We are a systems integrator that builds handling cells for factories and moving displays for exhibition halls.
We want one floor-standing six-axis robot arm for both trades. The first ones will carry a flat screen.

1. It carries 200 kg at the tool face, screen included, and reaches 2.7 m from the base's turning axis to the wrist's first centre.
2. Moving alone, the axes reach 100, 90, 85, 110, 110 and 200°/s, from base to tool.
3. The base covers the full circle (±180°). Each of the last three axes turns at least ±180°, with all lines connected.
4. The tool needs 230 V, video and a 6 mm air line. Between elbow and tool flange nothing may hang outside the arm.
5. The tool face follows ISO 9409-1-160-6-M10. The screen is 940 × 556 mm, weighs 25 kg and has M8 threads to VESA 400 × 200.
6. The foot bolts down with M20 anchors inside our 1 m square floor plate. Cable connections may stand beyond it.
7. Arm and screen together weigh no more than 1.5 t, the limit of our halls' lifting gear.
8. It works indoors, two shifts a day, at 5 to 40 °C. Grease must not reach the lines or drip on visitors.
9. ISO 10218-1 applies. The arm holds its pose when power fails, staff can free a trapped person with the drives off, and a cell builder can limit the base's turn mechanically.
10. A failed motor of the last three axes comes out on site without disturbing the other two, in any pose. Any axis can be set to zero there with simple gauges.
11. We expect to take 400 a year, at a middle price.
12. The maker is a foundry with its own machine shop. It hobs and hardens gears but has no tooth grinder, and its mill is too short for the arm's longest piece.

**Design reasoning**

**What 200 kg asks of the shoulder**

The links are 370 mm from axis 1 to axis 2, 1,175 mm to axis 3, then 250 mm up and 1,150 mm forward to the wrist's first centre. Stretched out, the tool face is about 2.7 m from axis 2, so the load alone asks 200 × 9.81 × 2.7 = 5,300 N m. With the arm's own weight I estimate 12,500 N m.

A 26 N m servo motor on a 240:1 cycloidal reducer gives 26 × 240 × 0.85 = 5,300 N m without end. The load alone would use that up, so the shoulder needs help. A counterweight 0.8 m behind the axis would need 7,700 / (9.81 × 0.8) = 980 kg, which breaks the 1.5 t limit. I choose a spring balancer: two nested coil springs in a tube, pulling a crank pin on the lower arm. At full forward lean they pull 45 kN on a 171 mm lever, or 7,700 N m. At the worst place in the range about 5,250 N m is left for the motor.

**Three lines through a turning wrist**

A fork wrist with its middle joint square across the forearm sends the lines round the outside, which the brief forbids. I use two oblique bends of 60° instead, with the middle of every joint left open. The shafts leave a way 66 mm wide. A curved guide with a 40 mm bore leads the lines round each bend, so they touch no bevel gear.

Turning all three axes ±200° twists the lines by 600° over 1.73 m, or 347° a metre. Torsion cable for 360° a metre takes that, with little to spare. A drum behind the tool flange holds the sockets.

**Wrist motors behind the elbow**

Each gear motor weighs 23 kg. Putting motors 5 and 6 at the wrist moves them 1.5 m forward and adds 2 × 23 × 9.81 × 1.5 = 680 N m at elbow and shoulder. Leaving out the shafts' tubes would save only about 90 N m at the elbow and 320 N m at the shoulder, which has 50 N m spare. So all three hang on the elbow's rear cover. They drive the forearm tube and two tubes inside it, and bevel gears carry the motion round the bends.

With the load at the tool face, axis 4 needs 200 × 9.81 × 0.35 = 690 N m and axis 5 needs 200 × 9.81 × 0.21 = 410 N m, plus the wrist's own weight. They are rated 1,340 and 1,300 N m. Axis 6 is rated 720 N m, which by itself would allow the load's centre to stand 0.37 m off its axis; axis 2 allows less. The elbow needs an estimated 4,290 N m of its reducer's 4,900.

The nested shafts couple the axes: motor 6 also follows axes 4 and 5. At full speed in the same sense, all three would ask (110 + 110 + 200) / 6 × 100 = 7,000 rpm of a 4,400 rpm motor. The controller must slow such moves.

**Wheels that let a motor out**

All three pinions stand 160 mm from the forearm's axis. The wheels have 60, 55 and 50 teeth of module 4, with the largest in front. Pinion 4 then reaches in to 116 mm from the axis, and the wheel behind it ends at 114 mm. Pinion 5 passes the last wheel by the same 2 mm. Each gear motor therefore draws straight out with its pinion. With equal wheels, the rear ones would block the front pinions in most poses.

**Turning the base round its own cables**

A motor on axis 1 would close the centre. I set it 174 mm aside, and a 21-tooth pinion drives a 95-tooth gear on a hollow 40:1 reducer, 181:1 in all. The motor could give 4,000 N m, but the reducer limits it to 3,100. A sleeve with a 90 mm bore leads the cables up. If the whole half turn falls on the 0.51 m that stands on the axis, they twist 353° a metre.

**Castings, and one long arm**

At 400 a year, cored sand castings suit the base, column, lower arm and both wrist bodies, in ductile iron. They give closed hollow sections and take the stops and bosses in one piece. The lower arm is about 226 × 309 mm at mid-length with 10 mm walls. Even the full 12,500 N m bends it there by only about 14 MPa, so stiffness matters more than strength. It is too long for the mill. I keep its machined places to separate faces and bores, which light cuts on a gantry can finish. The brief names no gantry, so the maker must build or hire one.

Polyurethane buffers end the travel of axes 2 and 3, three backed by cast shoulders and one pressed square onto a cast pad. I estimate 170 kN in a full-speed overrun at the shoulder, so a bulkhead inside the arm leads it from the stop into the front and back walls.

**An aluminium elbow with tight bearings**

The elbow housing is cast aluminium A356, to spare the shoulder. It grows more than a steel bearing ring, so both forearm bearings sit in shrunk-in liners. The front liner is steel and is also bolted, because heat can loosen its fit. The rear one is stainless, which grows midway between housing and ring and should keep both fits tight to about 80 °C. The front bearing alone locates the forearm; the rear rollers slide lengthwise.

**Gears without a grinder**

The gears are 16MnCr5, case hardened, and their flanks run as hardened. Spur pairs are cut with 0.2 mm of backlash to allow for distortion. About 0.11 mm should remain, which is 3 to 4 minutes of arc at the wrist's wheels. Bevel pairs are cut with 0.24 mm and shimmed in until 0.05 mm is left at the tightest place.

**Bought parts and cables**

Motors, reducers, bearings, seals, rod end, clamps and connectors are bought. All six motors have spring-applied brakes and absolute encoders. Two conduits climb the outside of the lower arm: one feeds the upper motors, the other the tool lines, which unplug on the elbow. Six guarded buttons in the connector box each lift one brake while a seventh is held. They need the controller's 24 V.

**Assembly and service**

The column goes onto the base with its reducer, then come the lower arm, balancer and elbow. The forearm and shafts enter the elbow from the front, the wheels from behind. The wrist is built and shimmed on the bench and bolted on with twelve screws. A motor takes its brake with it, so its axis must be propped first.

**Check against the brief**

The changes marked "before release" below are not yet in the model: it still has the brake buttons, and it has no hood and no rear shaft ends on the motors.

- 200 kg: not yet shown. For a load centred at the tool face I estimate 50 N m spare at the shoulder, which springs 2% weak would use up. Weights, spring force and reducer efficiency have to be measured; if they fall short, the balancer needs stronger springs. Even the full 50 N m allows only 25 mm more overhang; a load centred farther out must be lighter.
- 2.7 m reach: met. Axis 2 stops at 80° forward, which gives 370 + 1,175 × cos 10° + 1,177 = 2,704 mm, or 2,705 mm with the forearm's 85 mm side offset. With axis 2 only 350 mm out, the arm would fall 15 mm short. The balancer stands as far forward as axis 2 asks, so the conduit plate is 40 mm wide beside its foot; at 50 mm it would run 2 mm into it.
- Speeds: met on motor speed for each axis alone, for seconds at a time on the motors' peak current. Axis 2 runs its motor at 90 / 6 × 240 = 3,600 rpm, its limit. With 200 kg at the worst place that takes 26 N m, where 6 kW gives 16; the peak torque at this speed must be checked on the motor's curve. With the arm stretched out, axis 1 must accelerate more gently.
- Turning ranges: met, ±180° at the base and ±200° at the wrist. These four axes have no fixed stop, so only the controller keeps the lines from twisting further; it needs safety-rated limits, still to be specified. Cable life is to be tested.
- Lines inside: met from the elbow to the drum, missed over the last 36 mm. Short leads leave the drum's sockets there and pass the tool flange outside. Before release, a light plastic hood on the drum must enclose sockets, plugs and leads up to the tool face; its size has to be worked out for the plugs, and axis 6's gauge hole must stay open.
- Tool face and screen threads: met, with six M10 threads on a 160 mm circle, a 100 mm pilot and a 10 mm dowel hole, and M8 screw holes at 400 × 200 mm.
- Foot: met, 908 mm across at its anchor feet, with eight M20 anchors.
- Mass: met by estimate. The pieces add up to about 1,314 kg, which is under 1.5 t; to be weighed.
- Indoor duty and grease: lip seals close the gear case and wrist; life and leakage are to be tested at 5 and 40 °C. The balancer springs' fatigue over two shifts a day has to be calculated.
- Safety: every axis has a brake to hold the pose, but the brakes' torque is to be tested. The buttons lift the brakes while 24 V is live; whether staff can then move the arm by hand through its reducers is to be tested. Freeing a trapped person in a power cut is missed, as the buttons are then dead; and with 200 kg a lifted elbow brake drops the arm: holding it takes 4,290 / 1.5 = 2,900 N at the tool face. Before release, each motor needs a rear shaft end instead of the buttons, for a hand ratchet that turns it against its closed brake; the ratchet's length has to be worked out, and the motors will cost more. A brake that has slipped this way must be tested before the arm runs again. The base has M16 threads for stop blocks but no fixed stop; the blocks are not drawn yet, and they and their screws have to be sized for a full-speed overrun. Conformity and the overrun, with an estimated 200 MPa at the stop's root, are to be tested.
- Motor change: met, with 2 mm clearance past the wheels.
- Setting to zero: met, with gauge holes or pins at every axis.
- 400 a year: the processes suit it; capacity is to be tested. Price: not costed, so still to be worked out.
- Wrist backlash is the price of unground teeth. Fine positioning work would need a ground set.

design.py (build123d, millimetres) builds the pieces and their assembly, and ends with product, the parts list, where each made piece names the folder of its shop programs. Its other words: bodies: what moves as one, the first standing still; joins: how the copies of a body hold; joints: a tree, each at 0 in the pose drawn; loops: pins that close a linkage; couples: gears, screws, belts and cables; springs: their two ends; order: each copy with the way it comes from, and how far; show: about six seconds of the product at work; stands: false if it is held, hung or bolted down; mounted: what a wall, door or bench holds; yearly: how many are made in a year; spec: the ratings, loads, sizes and flows of such a product; drives: what moves each axis; tools: tool points with their payload; harnesses: wires and cables with their ends, holds and runs, cut to length. Part 1 of 5:

FILE: design.py
"""Six-axis industrial arm, 200 kg at 2.7 m, with an oblique hollow wrist. It holds a flat screen."""

import math
from collections import namedtuple
from functools import cache

from build123d import *


def sin(degrees):
    return math.sin(math.radians(degrees))


def cos(degrees):
    return math.cos(math.radians(degrees))


def polar(radius, degrees):
    return radius * cos(degrees), radius * sin(degrees)


def circle_of(count, diameter, first=0):
    return [polar(diameter / 2, first + 360 * k / count) for k in range(count)]


def corners_of(width, depth, x=0, y=0):
    return [(x + i * width / 2, y + j * depth / 2) for i, j in ((-1, -1), (1, -1), (1, 1), (-1, 1))]


def up(z):
    """A face at height z that looks up."""
    return Pos(0, 0, z)


def down(z):
    """A face at height z that looks down."""
    return Pos(0, 0, z) * Rot(180, 0, 0)


def turn(degrees):
    return Rot(0, 0, degrees)


def outward(radius, degrees, z=0):
    """A face on a cylinder about Z that looks outward; its x runs down the axis."""
    return turn(degrees) * Pos(radius, 0, z) * Rot(0, 90, 0)


# ---------------------------------------------------------------- Standards

PITCH = {3: 0.5, 4: 0.7, 5: 0.8, 6: 1, 8: 1.25, 10: 1.5, 12: 1.75, 16: 2, 20: 2.5, 24: 3}
CLEARANCE = {3: 3.4, 4: 4.5, 5: 5.5, 6: 6.6, 8: 9, 10: 11, 12: 13.5, 16: 17.5, 20: 22}
COUNTERBORE = {6: 11, 8: 15, 10: 18, 12: 20, 16: 26, 20: 40}
CAP_HEAD = {3: (5.5, 2.5), 4: (7, 3), 5: (8.5, 4), 6: (10, 5), 8: (13, 6), 10: (16, 8), 12: (18, 10), 16: (24, 14), 20: (30, 17)}  # ISO 4762: head, key
BUTTON_HEAD = {4: (7.6, 2.2, 2.5), 5: (9.5, 2.75, 3), 8: (14, 4.4, 5)}  # ISO 7380: head, height, key
DRILL_POINT, JIG_POINT = 0.18, 0.3  # length of a 140 and a 118 degree point, in diameters
FIT, WIDE_FIT = 0.02, 0.08  # radial play of a pilot, taken off the shaft; of a large turned one
DOWEL_OVER = 0.01  # the middle of tolerance m6
MILLED_FIT = 0.1  # radial play of a pilot in a milled seat
H7 = 0.015  # radial play of a motor, gearbox or reducer in its seat: the middle of tolerance H7
PRESS = 0.01  # radial interference of a bearing ring in its seat
LEAD = 0.6  # lead-in chamfer of a milled seat
CORD, GLAND, GLAND_WIDTH = 3, 2.4, 4  # every O-ring is squeezed 20% and fills 74% of its gland
SHIM = 2  # shims are ground to suit when they are fitted
FOIL = 0.5  # thin shims are picked to suit, from 0.3 to 0.7 in steps of 0.02
STOCK = 3  # machining stock on castings
DRAFT = 1.2
SLOPE = math.tan(math.radians(DRAFT))
CENTRE = [(0, 0)]

# Machined features. Each lies on a face whose z points out of the metal.
Holes = namedtuple("Holes", "face spots kind d depth through sink_d sink pitch point", defaults=[DRILL_POINT])
Seat = namedtuple("Seat", "face radius height inner lead", defaults=[0])  # a round floor from inner to radius, and the wall outside it
Flat = namedtuple("Flat", "face width depth height")  # a rectangular floor
FLAT_CORNER = 40


def tapped(face, spots, size, depth, through=False, spot=(0, 0), pitch=None):
    return Holes(face, spots, "tap", size, depth, through, *spot, pitch or PITCH[size])


def cleared(face, spots, size, depth, sink=0):
    return Holes(face, spots, "drill", CLEARANCE[size], depth, True, COUNTERBORE[size] if sink else 0, sink, 0)


def drilled(face, spots, d, depth, through=False):
    return Holes(face, spots, "drill", d, depth, through, 0, 0, 0)


def reamed(face, spots, d, depth, through=False):
    return Holes(face, spots, "ream", d, depth, through, 0, 0, 0)


def gripping(face, spots, d, depth, through=False):
    """Holes that are reamed under size, so that their dowels stay in."""
    return reamed(face, spots, d - (0.02 if d < 10 else 0.03), depth, through)


def grease_port(face, spots, depth, spot=(0, 0)):
    return tapped(face, spots, 16, depth, True, spot, 1.5)  # ISO 9974 M16 x 1.5


def datum(face, depth=10, through=False):
    """A gauge hole for mastering. Each axis has a datum on both its links; a pin or bridge gauge brings them in line at its zero."""
    return reamed(face, CENTRE, 8, depth, through)._replace(point=JIG_POINT)


def lifting_thread(face, spots=CENTRE, spot=(0, 0)):
    return tapped(face, spots, 16, 27, spot=spot)  # for an eye bolt ISO 3266 M16


def gland(face, radius):
    """The step for an O-ring that a flange presses into it."""
    return Seat(face * up(-GLAND), radius, GLAND, radius - 20)


# Outlines are lists of corners (u, v). A third number breaks the corner: a chamfer if positive, a radius if negative.
# Outlines of round pieces are half sections, (radius, z).

# ---------------------------------------------------------------- Axes and pose

SHOULDER_OUT, SHOULDER_UP = 370, 420  # axis 1 to axis 2
ARM_LENGTH = 1175  # axis 2 to axis 3
ELBOW_RISE, FOREARM_ASIDE = 250, -85  # axis 3 to axis 4
FOREARM_LENGTH = 1150  # to where axis 5 crosses axis 4
WRIST_BEND, WRIST_LENGTH = 60, 160  # axis 5 against its neighbours, and between its two crossings
FLANGE_OUT = 244  # from the second crossing to the tool face

BASE_TURN, LEAN, DIP = 28, 15, 15.5  # base against column, lower arm backward, forearm below level
ROLL_4, ROLL_5, ROLL_6 = 8.2, 163, -0.9

BASE = turn(BASE_TURN)
ARM = Pos(0, -SHOULDER_OUT, SHOULDER_UP) * Rot(-LEAN, 0, 0)
ELBOW = ARM * up(ARM_LENGTH) * Rot(90 + LEAN + DIP, 0, 0) * Pos(FOREARM_ASIDE, ELBOW_RISE, 0)
FOREARM = ELBOW * turn(ROLL_4)
AXIS_5 = FOREARM * up(FOREARM_LENGTH) * Rot(0, WRIST_BEND, 0)
TILT = AXIS_5 * turn(ROLL_5 - 180)
TO_AXIS_6 = up(WRIST_LENGTH) * Rot(0, WRIST_BEND, 0)
AXIS_6 = TILT * TO_AXIS_6
HAND = AXIS_6 * turn(ROLL_6)
RIGHT, LEFT = Rot(0, 90, 0) * turn(180), Rot(0, -90, 0)  # z along +x or -x, with x upward
AXIS_2 = Pos(0, -SHOULDER_OUT, SHOULDER_UP) * RIGHT
TO_AXIS_3 = Pos(0, -ELBOW_RISE, 0) * RIGHT

# ---------------------------------------------------------------- Bought units

Bearing = namedtuple("Bearing", "bore outer width cone", defaults=[None])  # radii; the slope of an outer race that has no shoulders
FOREARM_BEARING = Bearing(100, 125, 24, 0)  # NCF 1840 V, with play for its tight fits; its rollers slide lengthwise
NOSE_BEARING = Bearing(100, 130, 25)  # RB 20025 UU; it alone locates the forearm
MIDDLE_BEARING = Bearing(65, 82.5, 18)  # 61826-2RS; their seals keep the gear case's grease out of the tubes
HEAD_BEARING = Bearing(65, 90, 32, 13)  # 32926, static rating 365 kN: both bevel meshes put 26 kN on it, and 52 kN in a stop
HUB_BEARING = Bearing(45, 80, 30)  # NUP 218 C2, static rating 220 kN: it takes the last bevel's 16 kN, and 33 kN in a stop
GUIDE_BEARING = Bearing(25, 32.5, 7)  # 61810
INNER_BEARING = Bearing(45, 65, 16)  # RB 9016, in matched pairs
PINION_BEARING = Bearing(17.5, 22.5, 20)  # NK 35/20
TILT_BEARING = Bearing(100, 130, 25)  # RB 20025
HAND_BEARING = Bearing(45, 105, 25)  # RU 148 UU
HAND_OUTER_BOLTS, HAND_INNER_BOLTS = circle_of(12, 187, 15), circle_of(12, 112)
HAND_BEARING_HOLES = cleared(up(HAND_BEARING.width), HAND_OUTER_BOLTS, 8, HAND_BEARING.width, 8.6)
HAND_BEARING_THREADS = tapped(up(HAND_BEARING.width), HAND_INNER_BOLTS, 8, HAND_BEARING.width, True)
SLEEVE_SEAL, INPUT_SEAL = Bearing(50, 60, 12), Bearing(25, 36, 8)
MIDDLE_SEAL, INNER_SEAL, GUIDE_SEAL = Bearing(65, 80, 12), Bearing(47.5, 57.5, 12), Bearing(25, 31, 7)
FOREARM_SEAL, TILT_SEAL = Bearing(105, 120, 15), Bearing(110, 118, 6)  # the second is a size made to order
TRUNNION_BUSH, DRAWBAR_BUSH, BUSH_FLANGE = Bearing(22.5, 27.5, 32), Bearing(20, 25, 50), 4  # their bores are H7 once they are pressed in
TRUNNION_JOURNAL, DRAWBAR_RADIUS = TRUNNION_BUSH.bore - 0.03, DRAWBAR_BUSH.bore - 0.02  # e7 and f7

Motor = namedtuple("Motor", "flange body length corner pilot")
MAIN_MOTOR, WRIST_MOTOR = Motor(190, 156, 290, 122, 90), Motor(120, 116, 250, 74, 55)
MOTOR_FLANGE, MOTOR_PILOT = 18, 4
MOTOR_SEAMS, MOTOR_SEAM = (0.14, 0.37, 0.55), 3  # where end shield, stator and brake housing meet, as shares of its length; their width
MOTOR_BOLTS = circle_of(4, 215, 45)  # IEC flange FF215
MOTOR_HOLES = cleared(up(MOTOR_FLANGE), MOTOR_BOLTS, 12, MOTOR_FLANGE)
SOCKET_BACK, SOCKET_UP, SOCKET_MOUTH = (95, 55), 24, 28  # power and signal socket from the motor's end; M23, angled
SOCKET_ASIDE = (-18, 18)
Shaft = namedtuple("Shaft", "radius length key_width key_length")
MOTOR_SHAFT = Shaft(16, 58, 10, 45)
KEY_HEIGHT, KEY_SUNK, KEY_END, KEYWAY = 8, 5, 4, 3.3  # DIN 6885
GEARBOX_LENGTH, GEARBOX_FLANGE, GEARBOX_PLATE, GEARBOX_PILOT, GEARBOX_NOSE = 135, 142, 14, 65, 20
GEARBOX_SHOULDER, GEARBOX_SHAFT, GEARBOX_JOURNAL = 24, 125, 21  # its shaft has a shoulder for the pinion, and ends in a journal for the outboard bearing
SPLINES, SPLINE_BORE, SPLINE_TIP, SPLINE_WIDTH = 8, 18, 21, 7  # ISO 14 8 x 36 x 42, centred on its bore
CIRCLIP_FLOOR, CIRCLIP_THICK, CIRCLIP_BACK, CIRCLIP_LUG, CIRCLIP_GAP = 16.5, 1.5, 3.9, 5.6, 5  # DIN 471 35 x 1.5
GEARBOX_RATIO = 60
GEARBOX_BOLTS = circle_of(4, 165, 45)
GEARBOX_HOLES = cleared(up(GEARBOX_PLATE), GEARBOX_BOLTS, 10, GEARBOX_PLATE)

# Cycloidal reducers; z runs from the carrier's face toward the motor
Reducer = namedtuple("Reducer", "flange front back pilot length carrier hollow sun case_bolts carrier_bolts ratio")
REDUCER_1 = Reducer(220, 25, 55, 190, 105, 165, 52, 67, circle_of(16, 410, 11.25), circle_of(10, 290), 40)
REDUCER_2 = Reducer(197.5, 35, 65, 170, 170, 140, 0, 25, circle_of(16, 368, 11.25), circle_of(16, 200, 11.25), 240)
REDUCER_3 = Reducer(162.5, 30, 60, 137, 138, 112, 0, 25, circle_of(12, 300, 15), circle_of(12, 160, 15), 240)
CARRIER_PILOT, CASE_SETBACK, MOTOR_WALL, O_RING_AT = 4, 8, 32, 12
BUFFER = (78, 70, 50)
BUFFER_BOLTS = [(-20, 0), (20, 0)]
BUFFER_BACK = (42, 22)  # foot and top of the cast shoulder against which a buffer is squeezed; its screws only keep it in place
BUFFER_HOLES = cleared(up(BUFFER[2]), BUFFER_BOLTS, 10, BUFFER[2], 37)
Clamp = namedtuple("Clamp", "bore outer width height")
LARGE_CLAMP, SMALL_CLAMP, END_CLAMP = Clamp(32.5, 42, 36, 48), Clamp(21.5, 30, 36, 38), Clamp(32.5, 62, 70, 68)
ENTRY_CLAMP, GUIDE_RING = Clamp(21.5, 46, 90, 52), Clamp(44, 56, 26, 62)
TRUNK_CLAMP, LINE_CLAMP, COVER_CLAMP, DECK_CLAMP = Clamp(18, 24, 20, 27), Clamp(5.5, 12, 16, 84), Clamp(10.5, 16.5, 16, 64), Clamp(12, 18, 16, 84)
CLAMP_STUD, CLAMP_FOOT, CLAMP_THREAD = 8, 12.5, 13  # cable clamps stand on an M8 stud, conduit clamps on a foot with an M10 insert

Lug = namedtuple("Lug", "place outline start end")  # cast on a barrel, and drawn along its axis from the parting z = 0


def buffer_back(axis, radius, angle, out, side, height=BUFFER[2]):
    """The shoulder beside a buffer that stands so far out from the parting."""
    face, (foot, top) = BUFFER[1] / 2 - (out - BUFFER[0] / 2 - 5) * SLOPE, BUFFER_BACK
    corners = [(radius - 24, face), (radius + height, face, -8), (radius + height, face + top + out * SLOPE, -8), (radius - 24, face + foot + 2 * out * SLOPE)]
    return Lug(axis * turn(angle), [(u, side * v, *corner) for u, v, *corner in corners][::side], -out - BUFFER[0] / 2 - 4, 6)


# ---------------------------------------------------------------- Base

BASE_RADIUS, BASE_HEIGHT, CARRIER_1_Z = 400, 72, 55
FOOT_RADIUS, FOOT_HEIGHT, ANCHOR_CIRCLE = 38, 56, 416
ANCHORS = [polar(ANCHOR_CIRCLE, 45 + 90 * k + side) for k in range(4) for side in (-7.5, 7.5)]
CHANNEL_WIDTH, CHANNEL_HEIGHT, CHANNEL_MOUTH, CHANNEL_WALL, RIB, WELL_HEIGHT = 52, 45, 50, 14, 24, 42
BOX_FRONT, PLATE_FLAT = 385, 390  # flats on the rim for the connector box and the rating plate
SLEEVE_FLANGE, SLEEVE_SUNK = 70, 6
BASE_SECTION = [(56, STOCK), (BASE_RADIUS, STOCK), (BASE_RADIUS - 2, BASE_HEIGHT, -16), (240, BASE_HEIGHT, -6), (232, 54, -6), (186, 54, -3), (182, 62), (58, 62)]
BASE_HOLLOW = [(178, -10), (382, -10), (379, 58, -10), (250, 58, -6), (242, WELL_HEIGHT, -6), (180, WELL_HEIGHT, -8)]
BASE_WELL = [(0, -10), (122, -10), (120, WELL_HEIGHT, -8), (0, WELL_HEIGHT)]
CHANNEL = [(0, -10), (BASE_RADIUS, -10), (BASE_RADIUS, CHANNEL_MOUTH), (290, CHANNEL_MOUTH), (250, CHANNEL_HEIGHT), (84, CHANNEL_HEIGHT, -20), (48, 62), (0, 62)]  # y, z; its roof rises where the harness turns up
BOX_FACE = Pos(0, BOX_FRONT, 0) * Rot(-90, 0, 0) * turn(180)
BOX_BOLTS = [(-52, 36), (52, 36)]
BASE_TOP = [Seat(up(CARRIER_1_Z + CARRIER_PILOT), 200, 8, 40), Seat(up(CARRIER_1_Z), REDUCER_1.carrier + MILLED_FIT, CARRIER_PILOT, 40, LEAD), Seat(up(CARRIER_1_Z - SLEEVE_SUNK), SLEEVE_FLANGE, SLEEVE_SUNK, 40)]
BASE_SOLES = [Seat(Pos(x, y, 0) * down(0), FOOT_RADIUS + 2, 5, 0) for x, y in ANCHORS]
ANCHOR_SEATS = [Seat(Pos(x, y, FOOT_HEIGHT - STOCK), 24, BASE_HEIGHT - FOOT_HEIGHT + STOCK + 1, 0) for x, y in ANCHORS]  # for a 37 washer and a 44 socket
ANCHOR_HOLES = cleared(up(FOOT_HEIGHT - STOCK), ANCHORS, 20, FOOT_HEIGHT)
RIB_ANGLES = (0, 45, 135, 180, 225, 270, 315)
# Each pair takes a stop block that limits axis 1 (ISO 10218-1) and that the column's outrigger meets; four take the swivel rings that lift the robot
STOP_THREADS = lifting_thread(up(BASE_HEIGHT), [polar(radius, angle) for angle in RIB_ANGLES for radius in (325, 375)])
DATUM_1, PAD_SIZE, PAD_TOP = 170, 50, BASE_HEIGHT + 8
BASE_PAD = turn(DATUM_1) * Pos(368, 0, PAD_TOP)
BASE_DATUM = datum(BASE_PAD)
LOCATING_HOLES = reamed(up(BASE_HEIGHT), circle_of(2, 700, 45), 20, BASE_HEIGHT, True)
CARRIER_1_HOLES = cleared(down(STOCK), REDUCER_1.carrier_bolts, 16, CARRIER_1_Z - STOCK, 24)
BOX_FLAT = Flat(BOX_FACE * Pos(0, BASE_HEIGHT / 2, 0), 320, 140, 8)
BOX_BOND = [(86, 36)]  # the screw that earths the base
BOX_THREADS = [tapped(BOX_FACE, BOX_BOLTS, 8, 14), tapped(BOX_FACE, BOX_BOND, 5, 8)]
CHANNEL_RECESS, CHANNEL_SHEET = 5, 1.5  # the cover that keeps the cables off the floor
CHANNEL_COVER = [(x, y, -5) for x, y in corners_of(CHANNEL_WIDTH + 2 * CHANNEL_WALL, 360, y=200)]
CHANNEL_BOLTS = corners_of(CHANNEL_WIDTH + CHANNEL_WALL, 180, y=-250)
CHANNEL_COVER_HOLES, CHANNEL_THREADS = cleared(down(0), CHANNEL_BOLTS, 4, CHANNEL_SHEET), tapped(down(CHANNEL_RECESS), CHANNEL_BOLTS, 4, 9)
RATING_PLATE = (150, 24, 0.8)

# ---------------------------------------------------------------- Column

TABLE_RADIUS, TABLE_UNDER, DECK, DECK_UNDER, COLUMN_WALL = 308, 78, 230, 200, 14
CASE_1_Z = CARRIER_1_Z + REDUCER_1.back
GEAR_1_MODULE, PINION_1_TEETH, CENTRE_TEETH = 3, 21, 95
CENTRE_GEAR_Z = CARRIER_1_Z + REDUCER_1.length + 7
MOTOR_1_ANGLE, MOTOR_1_OUT = 40, GEAR_1_MODULE * (PINION_1_TEETH + CENTRE_TEETH) / 2
MOTOR_1 = turn(MOTOR_1_ANGLE) * Pos(MOTOR_1_OUT, 0, DECK)
CARRIER_2_X = -160
JOINT_2 = AXIS_2 * up(CARRIER_2_X)
MOTOR_2 = JOINT_2 * up(REDUCER_2.length + MOTOR_WALL)
BARREL_2, BELL_END, HOOD_END, HOOD_HALF = 226, 130, 250, 80
TABLE_SECTION = [(0, TABLE_UNDER - STOCK - 7), (TABLE_RADIUS, TABLE_UNDER - STOCK), (TABLE_RADIUS, 126, -14), (250, 138, -25), (208, 182), (168, 214), (0, 220)]
TABLE_HOLLOW = [(0, 40), (296, 40), (296, 113, -6), (236, 124, -4), (230, CASE_1_Z - STOCK), (187, CASE_1_Z - STOCK), (187, 134), (193, 140), (193, 164, -3), (150, 164), (150, DECK_UNDER, -4), (50, DECK_UNDER), (50, 290), (0, 290)]
GEAR_DOME = [(0, 60), (228, 60), (228, 146), (206, 178), (164, 178), (164, 236), (0, 236)]  # the wall round reducer and centre gear
DECK_OUTLINE = [(0, -150), (150, -110, -60), (350, 238, -128), (0, 245), (-350, 238, -128), (-150, -110, -60)]
OUTRIGGER = [(0, TABLE_UNDER + 2), (390, TABLE_UNDER + 18), (390, 150), (376, DECK + STOCK), (0, DECK + 12)]
OUTRIGGER_Y, OUTRIGGER_THICK = -135, 26
BARREL_2_SECTION = [(0, -155), (BARREL_2 - 155 * SLOPE, -155), (BARREL_2, 0), (BARREL_2 - 0.4, 14, -8), (208, 22, -8), (196, 70, -150), (167, BELL_END, -5), (0, BELL_END)]
BARREL_2_HOLLOW = [(0, -200), (202, -200), (202, -98), (167, -98), (167, -66), (172, -58), (210, -58, -8), (210, 4, -10), (194, 14, -8), (92, 14), (86, 22), (27, 22), (27, 45), (128, 45), (132, 30), (193, 30, -6), (182, 68, -130), (154, BELL_END - 4), (154, HOOD_END + 40), (0, HOOD_END + 40)]
NECK_ROWS = [(120, -190, 212, -292, -60, 105), (170, -170, 172, -296, -80, 90), (220, -152, 134, -338, -102, 70), (270, -144, 104, -396, -120, 55), (340, -140, 60, -420, -138, 40), (410, -136, 30, -420, -154, 24)]  # z, left, right, front, back, corner
OUTRIGGER_RIBS = (104, 134)
BUFFER_2_SEAT, BUFFER_2_OUT, BUFFER_2_ANGLES = BARREL_2 - 3, 92, (116, -73)
BUFFERS_2 = [AXIS_2 * outward(BUFFER_2_SEAT, angle) * Rot(0, DRAFT, 0) * Pos(BUFFER_2_OUT, 0, 0) for angle in BUFFER_2_ANGLES]
DATUM_2, DATUM_2_RADIUS, DATUM_LUG = 8, 254, (-34, 4)
BELL_STEPS = [(232, 40, 22), (218, 66, 16), (208, 90, 11)]  # the stepped rib on the bell: radius, end, half width
COLUMN_LUGS = [
    *(buffer_back(AXIS_2, BUFFER_2_SEAT, angle, BUFFER_2_OUT, side, height) for angle, side, height in zip(BUFFER_2_ANGLES, (1, -1), (BUFFER[2], 32))),  # the rear one is lower, so that the cutters reach the deck
    Lug(AXIS_2 * turn(DATUM_2), [(214, -20), (DATUM_2_RADIUS + 18, -16, -10), (DATUM_2_RADIUS + 18, 16, -10), (214, 20)], *DATUM_LUG),
    *(Lug(AXIS_2 * turn(DATUM_2), [(180, -half), (radius, -half, -7), (radius, half, -7), (180, half)], 0, end) for radius, end, half in BELL_STEPS),
]


def reducer_seats(joint, reducer, rim):
    """What is machined from the arm's side: the rim, the floor under the case's flange, and the pilot bore."""
    return [Seat(joint * down(CASE_SETBACK), rim + 8, 5, reducer.flange), Seat(joint * down(reducer.back), reducer.flange + 2.5, 5, reducer.pilot - 8), Seat(joint * down(reducer.back + 38), reducer.pilot + H7, 38, reducer.pilot, 2 * LEAD)]


def motor_seats(face):
    """The face and the pilot for a main motor."""
    return [Flat(face, MAIN_MOTOR.flange + 16, MAIN_MOTOR.flange + 16, 5), Seat(face * up(-MOTOR_PILOT - 1), MAIN_MOTOR.pilot + H7, MOTOR_PILOT + 1, 20, LEAD)]


def input_bore(motor):
    """The way through the motor's wall. It is bored with the reducer's seat, and the motor's seat is clocked from it."""
    return Seat(motor * down(-MOTOR_PILOT - INPUT_SEAL.width), INPUT_SEAL.bore + 5, 14, INPUT_SEAL.bore + 5)


def input_seal_seat(face):
    return Seat(face * up(-MOTOR_PILOT - 2 - INPUT_SEAL.width), INPUT_SEAL.outer, INPUT_SEAL.width + 1, 20, LEAD)


BALANCER_X, PIVOT_Y, PIVOT_Z = -350, 110, 434
CRADLE = Pos(BALANCER_X, PIVOT_Y, DECK)
CRADLE_BOLTS, CRADLE_DOWELS = [*corners_of(100, 140, 205), (190, 0), (255, 0)], [(205, -70), (205, 70)]
SHELF_BOLTS = [(x, OUTRIGGER_Y) for x in (230, 290, 350)]
CONDUIT_PLATE_BOLTS = [(-160, -10), (-110, -10)]
MAST_BOLTS = [(-45, 110), (-15, 110)]
DECK_CLAMP_THREAD = tapped(up(DECK), [(-30, -68)], 8, 12)
DECK_EYE, OUTRIGGER_EYE = (-30, 205), (210, OUTRIGGER_Y)  # with the one on the barrel they stand round the column's centre of gravity, and lift it level
COLUMN_UNDER = [Seat(down(TABLE_UNDER), TABLE_RADIUS + 1.5, 8, 294), Seat(down(CASE_1_Z), 236, 5, 180), Seat(down(CASE_1_Z + 30), REDUCER_1.pilot + H7, 30, REDUCER_1.pilot, 2 * LEAD), tapped(down(CASE_1_Z), REDUCER_1.case_bolts, 12, 24)]
DECK_PORT = grease_port(up(DECK), [(-100, -45)], DECK - DECK_UNDER)
COLUMN_TOP = [
    Flat(Pos(0, 100, DECK), 640, 360, 14),
    Flat(Pos(315, OUTRIGGER_Y, DECK), 250, 130, 14),
    Seat(MOTOR_1 * up(-MOTOR_PILOT - GLAND), MAIN_MOTOR.pilot + H7, MOTOR_PILOT + GLAND, 20, LEAD),
    Seat(up(DECK - SLEEVE_SEAL.width - 2), SLEEVE_SEAL.outer, SLEEVE_SEAL.width + 2, 44, LEAD),
    Seat(up(DECK_UNDER - 1), 53, 17, 53),
    tapped(MOTOR_1, MOTOR_BOLTS, 12, 20),
    tapped(CRADLE, CRADLE_BOLTS, 16, 21),
    gripping(CRADLE, CRADLE_DOWELS, 20, 22),
    tapped(up(DECK), SHELF_BOLTS + CONDUIT_PLATE_BOLTS + MAST_BOLTS, 8, 18),
    tapped(up(DECK), [DECK_EYE], 16, DECK - DECK_UNDER, True),
    lifting_thread(up(DECK), [OUTRIGGER_EYE]),
    DECK_CLAMP_THREAD,
    DECK_PORT,
]
COLUMN_LEFT = [*reducer_seats(JOINT_2, REDUCER_2, BARREL_2), input_bore(MOTOR_2), tapped(JOINT_2 * down(REDUCER_2.back), REDUCER_2.case_bolts, 12, 24)]
COLUMN_RIGHT = [*motor_seats(MOTOR_2), input_seal_seat(MOTOR_2), tapped(MOTOR_2, MOTOR_BOLTS, 12, 20)]
BARREL_2_PORT = grease_port(AXIS_2 * outward(BARREL_2, -20, -32), CENTRE, 20, (24, 3))
DOME_PORT = grease_port(turn(205) * Pos(213, 0, 177) * Rot(0, 46, 0), CENTRE, 36, (24, 3))  # lets the old grease of axis 1 out
COLUMN_SLANTED = [*(tapped(place, BUFFER_BOLTS, 10, 14.5) for place in BUFFERS_2), BARREL_2_PORT, DOME_PORT, lifting_thread(AXIS_2 * outward(BARREL_2 - 1, 22.5, -82), spot=(36, 3))]
COLUMN_DATUMS = [datum(outward(TABLE_RADIUS, DATUM_1, 100), 7), datum(AXIS_2 * turn(DATUM_2) * Pos(DATUM_2_RADIUS, 0, 0) * down(DATUM_LUG[0]), DATUM_LUG[1] - DATUM_LUG[0], True)]

SLEEVE_LENGTH = DECK + 8 - CARRIER_1_Z + SLEEVE_SUNK
SLEEVE = [(45, 0, -5), (SLEEVE_FLANGE - MILLED_FIT, 0, 0.5), (SLEEVE_FLANGE - MILLED_FIT, SLEEVE_SUNK - GLAND), (SLEEVE_FLANGE - GLAND_WIDTH, SLEEVE_SUNK - GLAND), (SLEEVE_FLANGE - GLAND_WIDTH, SLEEVE_SUNK), (SLEEVE_SEAL.bore, SLEEVE_SUNK), (SLEEVE_SEAL.bore, SLEEVE_LENGTH, 1.5), (45, SLEEVE_LENGTH, -2)]
Gear = namedtuple("Gear", "module teeth start end")
# A spur mesh is cut with 0.2 of backlash. Growth in the quench takes 0.06 to 0.12 of it, an oval wheel 0.04 and the centres 0.02 at the worst;
# about 0.11 is left, 3 to 4 minutes of arc at the wrist's wheels. The flanks run as hardened, without grinding
BACKLASH = 0.1  # off each gear's teeth


def tip(gear):
    return gear.module * (gear.teeth + 2) / 2


CENTRE_GEAR = Gear(GEAR_1_MODULE, CENTRE_TEETH, 0, 25)
CENTRE_BOLTS = circle_of(6, 119)
CENTRE_BLANK = [(REDUCER_1.hollow, 3), (REDUCER_1.sun + FIT, 3), (REDUCER_1.sun + FIT, 0, 0.5), (tip(CENTRE_GEAR), 0, 1), (tip(CENTRE_GEAR), 25, 1), (126, 25, 1), (122, 13, -4), (REDUCER_1.hollow, 13, 0.5)]
CENTRE_HOLES = cleared(up(13), CENTRE_BOLTS, 6, 10)
PINION_1 = Gear(GEAR_1_MODULE, PINION_1_TEETH, 0, 29)
PINION_1_BLANK = [(MOTOR_SHAFT.radius, 0, 1), (tip(PINION_1), 0, 1), (tip(PINION_1), 29, 1), (27, 29), (27, 58, 1), (MOTOR_SHAFT.radius, 58, 1)]
PINION_1_THREAD = tapped(outward(27, 180, 44), CENTRE, 8, 12, True)

# ---------------------------------------------------------------- Lower arm: z runs from axis 2 to axis 3, -y is its front

ARM_WALL, CARRIER_3_X, ARM_FLANGE = 10, -385, 35
ARM_ROWS = [  # z, outer side, inner side, front, back, corner
    (-150, -197, -170, -120, 120, 6),
    (-100, -211, -170, -166, 166, 12),
    (-50, -238, -170, -189, 189, 18),
    (0, -286, -170, -198, 190, 22),
    (60, -322, -170, -208, 166, 24),  # here the back keeps clear of the rod end's neck, with the rear buffer squeezed too
    (130, -349, -170, -219, 136, 26),
    (205, -376, -170, -231, 107, 26),
    (285, -404, -175, -243, 82, 26),
    (370, -438, -197, -254, 59, 26),
    (460, -475, -239, -262, 47, 26),
    (550, -510, -284, -266, 43, 26),
    (640, -538, -326, -265, 43, 26),
    (730, -550, -362, -259, 47, 26),
    (820, -554, -386, -248, 56, 26),
    (905, -555, -396, -233, 72, 26),
    (985, -555, -397, -215, 96, 26),
    (1060, -553, -397, -196, 124, 26),
    (1125, -547, -397, -179, 147, 26),
    (1180, -528, -397, -163, 155, 26),
    (1230, -478, -397, -147, 145, 20),
    (1270, -440, -397, -124, 124, 12),
    (1305, -422, -397, -88, 88, 6),
]
HUB_2, HUB_3 = Pos(CARRIER_2_X, 0, 0) * LEFT, Pos(CARRIER_3_X, 0, ARM_LENGTH) * LEFT  # z runs into the arm
ARM_HUBS = [(HUB_2, 208, 134, REDUCER_2), (HUB_3, 178, 114, REDUCER_3)]  # place, radius, window, reducer
ELBOW_STOP = (-410, -262, ARM_LENGTH - 240, ARM_LENGTH - 182, 94, 150)  # x, z and y, from and to
STOP_END = -50
SHOULDER_STOP = (-185, STOP_END, 232, 278, -110, 16)
STOP_BLEND = [(-182, 42), (-168, 20), (-152, 6), (-134, -1.5)]  # its root: x, and how far it stands out; half as far toward the barrel
# An overrun at full speed and load drives the stop into its buffer with 170 kN. A bulkhead behind it leads that into the arm's front and back
STOP_BULKHEAD = [(-165, 150), (-198, 204), (-202, 245, -24), (-420, 251), (-420, 259), (-202, 265, -24), (-190, 312), (-165, 312)]  # x, z
BULKHEAD_WINDOW = [(-268, -205, -60), (-268, 70, -60), (-430, 92), (-430, -227)]  # x, y
ARM_LUGS = [
    SHOULDER_STOP,
    (-140, STOP_END - 2, 250, 294, -72, 12),  # the step on it
    ELBOW_STOP,
    (-440, -390, ARM_LENGTH - 246, ARM_LENGTH - 60, -16, 154),  # its root
    (-368, -330, 680, 706, -236, 16),  # ribs across the inner face
    (-272, -230, 468, 494, -236, 16),
]
CRANK, CRANK_UP, CRANK_BOSS, CRANK_BORE, CRANK_DEPTH = 175, 10, 42, 25, 70
CRANK_SPOT = 64  # faced beyond the rod end's head, which swings 5 clear of it
CRANK_FACE = Pos(BALANCER_X + 25, CRANK, CRANK_UP) * LEFT
POSTS = [Pos(x, 0, z) * LEFT for x, z in ((-436, 318), (-561, 797), (-561, 1040))]
POST_BOSS, HUB_GLAND = 22, 23
CARRIER_HOLES = [cleared(hub * up(ARM_FLANGE), reducer.carrier_bolts, 16, ARM_FLANGE) for hub, _, _, reducer in ARM_HUBS]
HUB_PORTS = [grease_port(hub * up(ARM_FLANGE), CENTRE, ARM_FLANGE) for hub, *_ in ARM_HUBS]
ARM_INSIDE = [seat for hub, radius, _, reducer in ARM_HUBS for seat in (Seat(hub * down(-CARRIER_PILOT), radius + 4, 9, 0), Seat(hub * down(0), reducer.carrier + MILLED_FIT, CARRIER_PILOT, 0, LEAD), gland(hub * down(0), HUB_GLAND))]
ARM_OUTSIDE = [
    *(Seat(hub * up(ARM_FLANGE), window - 18, 9, 0) for hub, _, window, _ in ARM_HUBS),
    Seat(CRANK_FACE, CRANK_SPOT, 12, 14),
    Seat(CRANK_FACE * up(-CRANK_DEPTH - 2), CRANK_BORE, CRANK_DEPTH + 2, CRANK_BORE, 2),
    *(Seat(post, POST_BOSS + 2, 8, 0) for post in POSTS),
]
ARM_HOLES = [*CARRIER_HOLES, *HUB_PORTS, *(tapped(post, CENTRE, 20, 26) for post in POSTS)]  # eye bolts in the posts' threads lift the arm
ARM_DATUMS = [datum(Pos(STOP_END, 0, 0) * RIGHT * turn(DATUM_2) * Pos(DATUM_2_RADIUS, 0, 0)), datum(HUB_3 * outward(ARM_HUBS[1][1], 90, 12))]
POST_RADIUS, POST_STUD, POST_THREAD, POST_NECK, POST_FLAT, POST_SINK = 15, 22, 14, 19, 11, 3  # a post is turned until its clamps lie right, and locked by a nut
LONG_POST, SHORT_POST = (195, (40, 145)), (112, (34, 88))  # length; places of the small and the large clamp


def post_section(length):
    return [(0, -POST_STUD), (10, -POST_STUD, 2), (10, POST_THREAD), (8.2, POST_THREAD), (8.2, POST_NECK), (POST_RADIUS, POST_NECK, 0.5), (POST_RADIUS, length, 3), (0, length)]


def post_seats(places):
    """Flats for the small and the large clamp, on opposite sides."""
    return [cleared(outward(POST_RADIUS, angle, z), CENTRE, 10, 16)._replace(sink_d=2 * CLAMP_FOOT + 1, sink=POST_RADIUS - POST_FLAT) for angle, z in zip((90, -90), places)]


def post_holes(places):
    """Where the clamps' screws go in, across from the flats."""
    return [cleared(outward(POST_RADIUS, angle, z), CENTRE, 10, 16, POST_SINK) for angle, z in zip((-90, 90), places)]


# ---------------------------------------------------------------- Balancer: z runs backward from its trunnions

CRANK_PIN_AT = (ARM * Pos(BALANCER_X, CRANK, CRANK_UP)).position
PIVOT = Vector(BALANCER_X, PIVOT_Y, PIVOT_Z)
BALANCER = Plane(PIVOT, x_dir=(1, 0, 0), z_dir=PIVOT - CRANK_PIN_AT).location
EYE_Z = -(PIVOT - CRANK_PIN_AT).length
# The springs pull 21 to 45 kN. At the most that bends the crank pin by 90 MPa and each trunnion by 100 MPa
EYE_BORE, EYE_WIDTH, EYE_BALL, EYE_RADIUS, EYE_HEAD, EYE_NECK = 25, 35, 33, 58, 40, 105  # rod end with a spherical bearing ISO 12240-1 E 50
EYE_THREAD, EYE_PITCH, EYE_STUD = 45, 1.5, 46
BAR_THREAD, BAR_PITCH, BAR_STUD, DRAWBAR_LENGTH = 30, 2, 40, 830
CAN_RADIUS, CAN_WALL, CAN_LENGTH, HEAD_HALF, HEAD_SPIGOT = 115, 5, 680, 35, 24
CAN_BORE, CAN_MOUTH, CAN_START = CAN_RADIUS - CAN_WALL, 111, 23
CAN_SPIGOT = CAN_MOUTH - 0.1
SEAT_Z = EYE_Z + EYE_NECK + DRAWBAR_LENGTH
SPRING_START = CAN_START + HEAD_SPIGOT
SPRING_FITTED, SPRING_FREE = round(SEAT_Z - SPRING_START, 2), 746
Spring = namedtuple("Spring", "outer wire coils")
OUTER_SPRING, INNER_SPRING = Spring(212, 27, 10), Spring(152, 20, 14.5)
SPRING_GUIDE = INNER_SPRING.outer / 2 - INNER_SPRING.wire - 1
HEAD = [(DRAWBAR_BUSH.outer, -HEAD_HALF, 1), (CAN_RADIUS, -HEAD_HALF, -8), (CAN_RADIUS, CAN_START), (CAN_SPIGOT, CAN_START), (CAN_SPIGOT, SPRING_START, 1), (SPRING_GUIDE, SPRING_START), (SPRING_GUIDE, SPRING_START + 15, 3), (21, SPRING_START + 15, 1), (21, DRAWBAR_BUSH.width - HEAD_HALF), (DRAWBAR_BUSH.outer, DRAWBAR_BUSH.width - HEAD_HALF)]
TRUNNION_SUNK, TRUNNION_SEAT, FORK_INSIDE, FORK_OUTSIDE = 70, 20, 120, 156
TRUNNION_SHANK = TRUNNION_SEAT + 0.02  # pressed into the head; it passes freely through the bush
CAN_SCREW_ANGLES, CAN_SCREWS_AT = range(30, 360, 60), HEAD_SPIGOT / 2
HEAD_TRUNNIONS = [[Seat(outward(CAN_RADIUS - STOCK, angle), 24, STOCK, 0), Seat(outward(CAN_RADIUS - TRUNNION_SUNK, angle), TRUNNION_SEAT, TRUNNION_SUNK - STOCK, 0, LEAD)] for angle in (0, 180)]
HEAD_LOCKS = tapped(down(-HEAD_HALF), circle_of(2, 206), 6, 16, True)  # set screws that lock the trunnions
HEAD_THREADS = [tapped(outward(CAN_MOUTH, angle, CAN_START + CAN_SCREWS_AT), CENTRE, 8, 15) for angle in CAN_SCREW_ANGLES]
CAN = [(CAN_MOUTH, 0, 0.5), (CAN_RADIUS, 0, 0.5), (CAN_RADIUS, CAN_LENGTH, 0.5), (CAN_MOUTH, CAN_LENGTH, 0.5), (CAN_MOUTH, CAN_LENGTH - HEAD_SPIGOT), (CAN_BORE, CAN_LENGTH - HEAD_SPIGOT - 3), (CAN_BORE, HEAD_SPIGOT + 3), (CAN_MOUTH, HEAD_SPIGOT)]
CAN_HOLES = [cleared(outward(CAN_RADIUS, angle, z), CENTRE, 8, CAN_WALL) for z in (CAN_SCREWS_AT, CAN_LENGTH - CAN_SCREWS_AT) for angle in CAN_SCREW_ANGLES]
LID_RIM = 6
CAN_LID = [(0, -HEAD_SPIGOT), (CAN_SPIGOT, -HEAD_SPIGOT, 1), (CAN_SPIGOT, 0), (CAN_RADIUS, 0), (CAN_RADIUS, LID_RIM, -5), (0, LID_RIM)]
CAN_LID_THREADS = [tapped(outward(CAN_MOUTH, angle, -CAN_SCREWS_AT), CENTRE, 8, 15) for angle in CAN_SCREW_ANGLES]
CAN_JACK = tapped(up(LID_RIM), CENTRE, 20, HEAD_SPIGOT + LID_RIM, True)  # the vent; a screw in it holds the springs while the balancer is fitted or changed
SEAT_THICK, SEAT_RADIUS = 22, CAN_BORE - 1.5
SPRING_SEAT = [(20.1, -15, 1), (SPRING_GUIDE, -15, 3), (SPRING_GUIDE, 0), (SEAT_RADIUS, 0, 1), (SEAT_RADIUS, 12, 1), (40, SEAT_THICK), (11, SEAT_THICK, 0.5), (11, 0), (20.1, 0)]
DRAWBAR_STUD = [(0, -EYE_STUD), (EYE_THREAD / 2, -EYE_STUD, 1.5), (EYE_THREAD / 2, 0, 1.5), (13.6, 0), (13.6, 5), (BAR_THREAD / 2, 5), (BAR_THREAD / 2, BAR_STUD, 2), (0, BAR_STUD)]  # tight on the rod end's floor and on the bar's end
DRAWBAR_THREADS = [tapped(down(0), CENTRE, BAR_THREAD, BAR_STUD + 4, pitch=BAR_PITCH), tapped(up(DRAWBAR_LENGTH), CENTRE, 20, 34)]
TRUNNION_LENGTH = FORK_OUTSIDE + BUSH_FLANGE + 0.2 - CAN_RADIUS + TRUNNION_SUNK
TRUNNION = [(0, 0), (TRUNNION_SHANK, 0, 2), (TRUNNION_SHANK, TRUNNION_SUNK - 1), (TRUNNION_JOURNAL, TRUNNION_SUNK + 7), (TRUNNION_JOURNAL, TRUNNION_LENGTH), (33, TRUNNION_LENGTH, 0.5), (33, TRUNNION_LENGTH + 12, 2), (0, TRUNNION_LENGTH + 12)]
TRUNNION_THREAD = tapped(up(TRUNNION_LENGTH + 12), CENTRE, 16, 26)  # for a puller
PIN_COLLAR, PIN_SHANK, PIN_JOURNAL = 25 - EYE_WIDTH / 2, CRANK_BORE + 0.04, EYE_BORE - PRESS
PIN_END = PIN_COLLAR + EYE_WIDTH - 0.3  # short of the ball, so that the keeper clamps it
CRANK_PIN = [(0, -CRANK_DEPTH), (PIN_SHANK, -CRANK_DEPTH, 1.5), (PIN_SHANK, 0, -2), (30, 0, 0.5), (30, PIN_COLLAR, 2), (PIN_JOURNAL, PIN_COLLAR, -1), (PIN_JOURNAL, PIN_END, 1), (0, PIN_END)]
CRANK_PIN_THREAD = tapped(up(PIN_END), CENTRE, 12, 22)
KEEPER_THICK = 8
KEEPER = [(0, 0), (EYE_BORE + 4, 0, 0.5), (EYE_BORE + 4, KEEPER_THICK, 1), (0, KEEPER_THICK)]
KEEPER_HOLE = cleared(up(KEEPER_THICK), CENTRE, 12, KEEPER_THICK)
FORK_HEIGHT, FORK_HALF, FORK_BEAM, FOOT_HALF, CRADLE_FOOT, CRADLE_END = PIVOT_Z - DECK, 54, 58, 92, 50, 276
FORK = [(-FORK_OUTSIDE - 4, 2, -50), (FORK_OUTSIDE + 4, 2), (FORK_OUTSIDE + 4, FORK_HEIGHT + 44, -12), (FORK_INSIDE, FORK_HEIGHT + 44, -12), (FORK_INSIDE, FORK_BEAM, -45), (-FORK_INSIDE, FORK_BEAM, -45), (-FORK_INSIDE, FORK_HEIGHT + 44, -12), (-FORK_OUTSIDE - 4, FORK_HEIGHT + 44, -12)]
CRADLE_SOLE = [(100, -STOCK - 2), (CRADLE_END, -STOCK - 2), (CRADLE_END, CRADLE_FOOT + 1, -6), (100, CRADLE_FOOT + 1, -6)]
FORK_FACES = [outward(FORK_OUTSIDE, angle, FORK_HEIGHT) for angle in (0, 180)]
FORK_SEATS = [[Seat(face, 36, 6, 0), Seat(face * up(FORK_INSIDE - FORK_OUTSIDE - 2), TRUNNION_BUSH.outer, FORK_OUTSIDE - FORK_INSIDE + 2, 0, LEAD)] for face in FORK_FACES]
CRADLE_UNDER = [Flat(Pos(187, 0, 0) * down(0), 230, 230, 7), reamed(down(0), CRADLE_DOWELS, 20, CRADLE_FOOT + 1, True)]
CRADLE_HOLES = cleared(up(CRADLE_FOOT + 1), CRADLE_BOLTS, 16, CRADLE_FOOT + 1, 4)

# ---------------------------------------------------------------- Elbow: z runs forward along axis 4, y is up

ELBOW_WALL, BARREL_3, DRUM_RADIUS, NOSE_RADIUS = 12, 196, 240, 167
JOINT_3 = TO_AXIS_3 * up(CARRIER_3_X - FOREARM_ASIDE)
MOTOR_3 = JOINT_3 * up(REDUCER_3.length + MOTOR_WALL)
CASE_BACK, CASE_FRONT, COVER_THICK, COVER_GASKET, CASE_LIP = -200, -80, 25, 0.5, 28
COVER_BACK = CASE_BACK - COVER_GASKET - COVER_THICK
REAR_BEARING_AT, QUILL_COLLAR, NOSE_FACE = -100, 225, 232  # outer faces of the forearm's two bearings, and of the housing
REAR_BEARING_END, NOSE_BEARING_AT = REAR_BEARING_AT + FOREARM_BEARING.width, QUILL_COLLAR - NOSE_BEARING.width
CASE_SEAL_END = REAR_BEARING_END + FOREARM_SEAL.width + 1  # this seal shuts the gear case off from the drum
# Both bearings stand in liners that are shrunk into the warm housing. The front one is of steel, and is bolted through its flange as well.
# The rear one is austenitic and grows midway between housing and ring, so that both its fits stay tight to 80 C
REAR_LINER, NOSE_LINER, LINER_SHRINK, RING_SHRINK = 130, 136, 0.045, 0.04
LINER_FLANGE, LINER_SEAT, LINER_FLOOR = 158, NOSE_FACE - 9, NOSE_BEARING_AT - 6
BARREL_3_SECTION = [(0, -295), (186, -295), (188.2, -195), (BARREL_3 - 4, -191), (BARREL_3, 0), (BARREL_3 - 3.8, 175, -6), (0, 175)]
REDUCER_3_HOLLOW = [(0, -340), (167, -340), (167, -243), (134, -243), (134, -211), (139, -203), (174, -203, -8), (174, -158, -8), (92, -158), (86, -150), (27, -150), (27, -119), (0, -119)]
MOTOR_3_HOLLOW = [(0, -127), (127, -127), (131, -142), (180, -142, -8), (180, 235), (0, 235)]
DRUM_SECTION = [(0, CASE_FRONT - 14), (DRUM_RADIUS, CASE_FRONT - 8, -14), (DRUM_RADIUS, 168, -26), (NOSE_RADIUS, 180, -12), (NOSE_RADIUS, NOSE_FACE + STOCK), (0, NOSE_FACE + STOCK + 4)]
DRUM_HOLLOW = [(0, -52), (130, -52, -6), (150, -78, -6), (DRUM_RADIUS - ELBOW_WALL, -77, -10), (DRUM_RADIUS - ELBOW_WALL, 157, -16), (156, 168, -10), (144, 186, -6), (0, 186)]
TUNNEL_STEPS = [(REAR_LINER + STOCK, -260), (REAR_LINER - STOCK, REAR_BEARING_AT - STOCK), (FOREARM_SEAL.outer - STOCK, REAR_BEARING_END - STOCK), (108, CASE_SEAL_END - STOCK), (124, 180), (NOSE_LINER - STOCK, LINER_FLOOR + STOCK), (0, 290)]  # radius, start
TUNNEL = [(0, TUNNEL_STEPS[0][1]), *((radius, z) for (radius, start), (_, end) in zip(TUNNEL_STEPS, TUNNEL_STEPS[1:]) for z in (start, end)), TUNNEL_STEPS[-1]]
TUNNEL_WALL = [(0, -260), (145, -260), (145, -80), (129, -52), (119, -30), (119, 260), (0, 260)]
GEAR_CASE = [(0, -176), (101, -173, -40), (174, -55, -30), (235, -30, -30), (235, 130, -30), (65, 258, -40), (0, 260), (-115, 257, -40), (-290, 165, -30), (-290, -24, -30), (-176, -34, -20), (-159, -95, -40), (-101, -173, -40)]
COVER_BOLTS = [(0, -161), (99, -148), (219, -16), (220, 122), (62, 243), (-112, 242), (-274, 156), (-274, -10), (-149, -78), (-94, -156)]
COVER_DOWELS = [(142, 182), (-195, 198)]
# The wheels grow toward the front, so that each pinion passes the wheels behind its own with 2 to spare: any gear motor comes out alone, in any pose
WHEEL_MODULE, MESH_TEETH, WHEEL_TEETH = 4, 80, {4: 60, 5: 55, 6: 50}
PINION_TEETH = {axis: MESH_TEETH - teeth for axis, teeth in WHEEL_TEETH.items()}
PINION_OUT = WHEEL_MODULE * MESH_TEETH / 2
PINION_ANGLES = {4: 20, 5: 90, 6: 160}
PINION_SPOTS = [Pos(*polar(PINION_OUT, angle), 0) for angle in PINION_ANGLES.values()]
PINION_BOSS, PINION_BOSS_FACE, PINION_BOSS_END = 32, -98, -68  # the bosses that carry the gearbox shafts' far ends
PINION_SEAT = PINION_BEARING.outer - 2 * PRESS  # tighter, in aluminium
BUFFER_3_SEAT, BUFFER_3_OUT, BUFFER_3_ANGLE = BARREL_3 - 7.2, 247, 20
BUFFER_3 = TO_AXIS_3 * outward(BUFFER_3_SEAT, BUFFER_3_ANGLE) * Rot(0, DRAFT, 0) * Pos(BUFFER_3_OUT, 0, 0)
BUFFER_3_BACK = buffer_back(TO_AXIS_3, BUFFER_3_SEAT, BUFFER_3_ANGLE, BUFFER_3_OUT, -1, 36)  # lower than the nose, on which the housing stands in the mill
BUFFER_4_SEAT = Pos(0, 207 - ELBOW_RISE, CASE_BACK + 14) * Rot(5, 0, 0)  # under the gear case, square to the arm's stop when the forearm is past upright
BUFFER_4_OUT = 222
BUFFER_4_PAD = Lug(BUFFER_4_SEAT * RIGHT, [(-16, -30), (40, -30), (40, 0), (-16, 0)], -BUFFER_4_OUT - BUFFER[0] / 2, 0)
BUFFER_4 = BUFFER_4_SEAT * turn(-DRAFT) * Pos(-BUFFER_4_OUT, 0, 0) * Rot(90, 0, 0)
CAP_BOLTS = circle_of(8, 292, 22.5)

ELBOW_FRONT = [
    Seat(up(NOSE_FACE), NOSE_RADIUS + 6, 11, 126),
    Seat(up(LINER_SEAT), LINER_FLANGE + 0.3, NOSE_FACE - LINER_SEAT, 126),
    Seat(up(LINER_FLOOR - 0.5), NOSE_LINER, LINER_SEAT - LINER_FLOOR + 0.5, 118, LEAD),
    tapped(up(LINER_SEAT), CAP_BOLTS, 10, 24),
]
ELBOW_BACK = [
    Flat(Pos(-28, 48, 0) * down(CASE_BACK), 600, 500, 4),
    Seat(down(REAR_BEARING_END), REAR_LINER, FOREARM_BEARING.width + 5, 112),
    Seat(down(CASE_SEAL_END), FOREARM_SEAL.outer, CASE_SEAL_END - REAR_BEARING_END, 104, LEAD),
    *(Seat(spot * down(PINION_BOSS_FACE), PINION_BOSS + 2, 5, 0) for spot in PINION_SPOTS),
    *(Seat(spot * down(PINION_BOSS_FACE + PINION_BEARING.width), PINION_SEAT, PINION_BEARING.width, 0, LEAD) for spot in PINION_SPOTS),
    tapped(down(CASE_BACK), [(x, -y) for x, y in COVER_BOLTS], 10, 18),
    reamed(down(CASE_BACK), [(x, -y) for x, y in COVER_DOWELS], 10, 15),
]
ELBOW_LEFT = [*reducer_seats(JOINT_3, REDUCER_3, 186), input_bore(MOTOR_3), tapped(JOINT_3 * down(REDUCER_3.back), REDUCER_3.case_bolts, 12, 28)]
ELBOW_RIGHT = [*motor_seats(MOTOR_3), input_seal_seat(MOTOR_3), tapped(MOTOR_3, MOTOR_BOLTS, 12, 20)]
BARREL_3_PORT = grease_port(TO_AXIS_3 * outward(BARREL_3 - 3.5, 150, -186), CENTRE, 22, (24, 6))
ELBOW_SLANTED = [tapped(BUFFER_3, BUFFER_BOLTS, 10, 14.5), BARREL_3_PORT, tapped(outward(NOSE_RADIUS, 90, 210), CENTRE, 16, NOSE_RADIUS - NOSE_LINER + 1, True, (36, 2))]  # the last takes an eye bolt
BUFFER_4_THREADS = tapped(BUFFER_4, BUFFER_BOLTS, 10, 14.5)
DATUM_4 = 45
ELBOW_DATUMS = [datum(TO_AXIS_3 * outward(186.5, 180, -280)), datum(outward(NOSE_RADIUS, DATUM_4, 215))]

# The gear cover lies on z = 0 with its outer face
GEARBOX_PLACES = {axis: turn(angle) * Pos(PINION_OUT, 0, 0) * down(0) for axis, angle in PINION_ANGLES.items()}
SIDE_PLATE_BOLTS, TOP_PLATE_BOLTS, LINE_CAP_BOLTS = [(-266, 50), (-266, 110)], [(-25, 245), (25, 245)], circle_of(4, 138)
COVER_CLAMPS, COVER_CLAMP_ANGLES = [(-75, -100), (110, -70), (100, 190)], (-15, 15, 75)  # two for the motor wires, one for the tool lines
COVER_BORE = 53
COVER_HOLES = cleared(down(0), [(x, -y) for x, y in COVER_BOLTS], 10, COVER_THICK)
COVER_PORTS = grease_port(down(0), [(-130, -185), (65, 90)], COVER_THICK)
COVER_FEATURES = [
    *(gland(place, GEARBOX_PILOT + GLAND_WIDTH) for place in GEARBOX_PLACES.values()),
    *(Seat(place * up(-COVER_THICK - 0.5), GEARBOX_PILOT + H7, COVER_THICK + 0.5 - GLAND, GEARBOX_PILOT, LEAD) for place in GEARBOX_PLACES.values()),
    Seat(down(SLEEVE_SEAL.width + 2), SLEEVE_SEAL.outer, SLEEVE_SEAL.width + 2, 48, LEAD),
    Seat(down(COVER_THICK + 0.5), COVER_BORE, COVER_THICK - SLEEVE_SEAL.width - 1.5, COVER_BORE),
    *(tapped(place, GEARBOX_BOLTS, 10, 18.5) for place in GEARBOX_PLACES.values()),
    tapped(down(0), [(x, -y) for x, y in SIDE_PLATE_BOLTS + TOP_PLATE_BOLTS + COVER_CLAMPS], 8, 14),
    tapped(down(0), LINE_CAP_BOLTS, 5, 10),
    reamed(down(0), [(x, -y) for x, y in COVER_DOWELS], 10, COVER_THICK, True),
    COVER_HOLES,
    COVER_PORTS,
]

REAR_LINER_RING = [(FOREARM_BEARING.outer - RING_SHRINK, REAR_BEARING_AT, 1), (REAR_LINER + LINER_SHRINK, REAR_BEARING_AT, 0.5), (REAR_LINER + LINER_SHRINK, REAR_BEARING_END, 1), (FOREARM_BEARING.outer - RING_SHRINK, REAR_BEARING_END, 0.5)]
NOSE_LINER_RING = [(121, LINER_FLOOR, 0.5), (NOSE_LINER + LINER_SHRINK, LINER_FLOOR, 1), (NOSE_LINER + LINER_SHRINK, LINER_SEAT), (LINER_FLANGE, LINER_SEAT, 0.5), (LINER_FLANGE, NOSE_FACE, 0.5), (NOSE_BEARING.outer + GLAND_WIDTH, NOSE_FACE), (NOSE_BEARING.outer + GLAND_WIDTH, NOSE_FACE - GLAND), (NOSE_BEARING.outer, NOSE_FACE - GLAND, 0.5), (NOSE_BEARING.outer, NOSE_BEARING_AT), (121, NOSE_BEARING_AT)]
NOSE_LINER_HOLES = cleared(up(NOSE_FACE), CAP_BOLTS, 10, NOSE_FACE - LINER_SEAT)
CAP_THICK, CAP_LIP, CAP_COLLAR, CAP_STEP = 19, 15, 128, 4
CAP_SPIGOT = NOSE_FACE - QUILL_COLLAR  # faced to suit, so that it nips the outer ring by 0.03
SEAL_CAP = [(FOREARM_SEAL.outer, -CAP_SPIGOT, 1), (NOSE_BEARING.outer - WIDE_FIT, -CAP_SPIGOT, 0.5), (NOSE_BEARING.outer - WIDE_FIT, 0), (NOSE_RADIUS, 0, 1), (NOSE_RADIUS, CAP_THICK, -11), (CAP_COLLAR, CAP_THICK, -1.5), (CAP_COLLAR, CAP_THICK + CAP_STEP, -2), (FOREARM_SEAL.bore + 1, CAP_THICK + CAP_STEP, 1), (FOREARM_SEAL.bore + 1, CAP_LIP), (FOREARM_SEAL.outer, CAP_LIP)]
SEAL_CAP_HOLES = cleared(up(CAP_THICK), CAP_BOLTS, 10, CAP_THICK, 10.6)

# ---------------------------------------------------------------- Forearm, and the two shafts inside it

Tube = namedtuple("Tube", "radius wall start end")
FOREARM_TUBE = Tube(97, 6, 300, FOREARM_LENGTH - 175)
MIDDLE_WELD = 185
MIDDLE_TUBE = Tube(60, 4, -50, FOREARM_LENGTH - MIDDLE_WELD)
INNER_REAR, INNER_FRONT, INNER_END_LENGTH = -166.5, 58, 80  # its end faces: behind the elbow, and short of axis 5
INNER_TUBE = Tube(40, 4, INNER_REAR + INNER_END_LENGTH, FOREARM_LENGTH - INNER_FRONT - INNER_END_LENGTH)
HOLLOW = 33  # radius of the way for the tool lines
MIDDLE_REAR, MIDDLE_FRONT, MIDDLE_BORE = -112, 84, 49
WRIST_FACE, WRIST_PILOT, WRIST_FLANGE = 125, 113, 131
INNER_SHOULDER = 58  # holds the outer rings of the bevel gears' bearings
FRONT_BEARING_AT, INNER_BEARING_AT, WHEEL_BEARING_AT = 116, 64, -168
INNER_BEARING_END = INNER_BEARING_AT + 2 * INNER_BEARING.width
QUILL_BOLTS, MIDDLE_BOLTS, INNER_BOLTS, BEVEL_BOLTS, WRIST_BOLTS = circle_of(10, 183), circle_of(8, 114), circle_of(8, 78), circle_of(8, 152), circle_of(12, 244, 15)
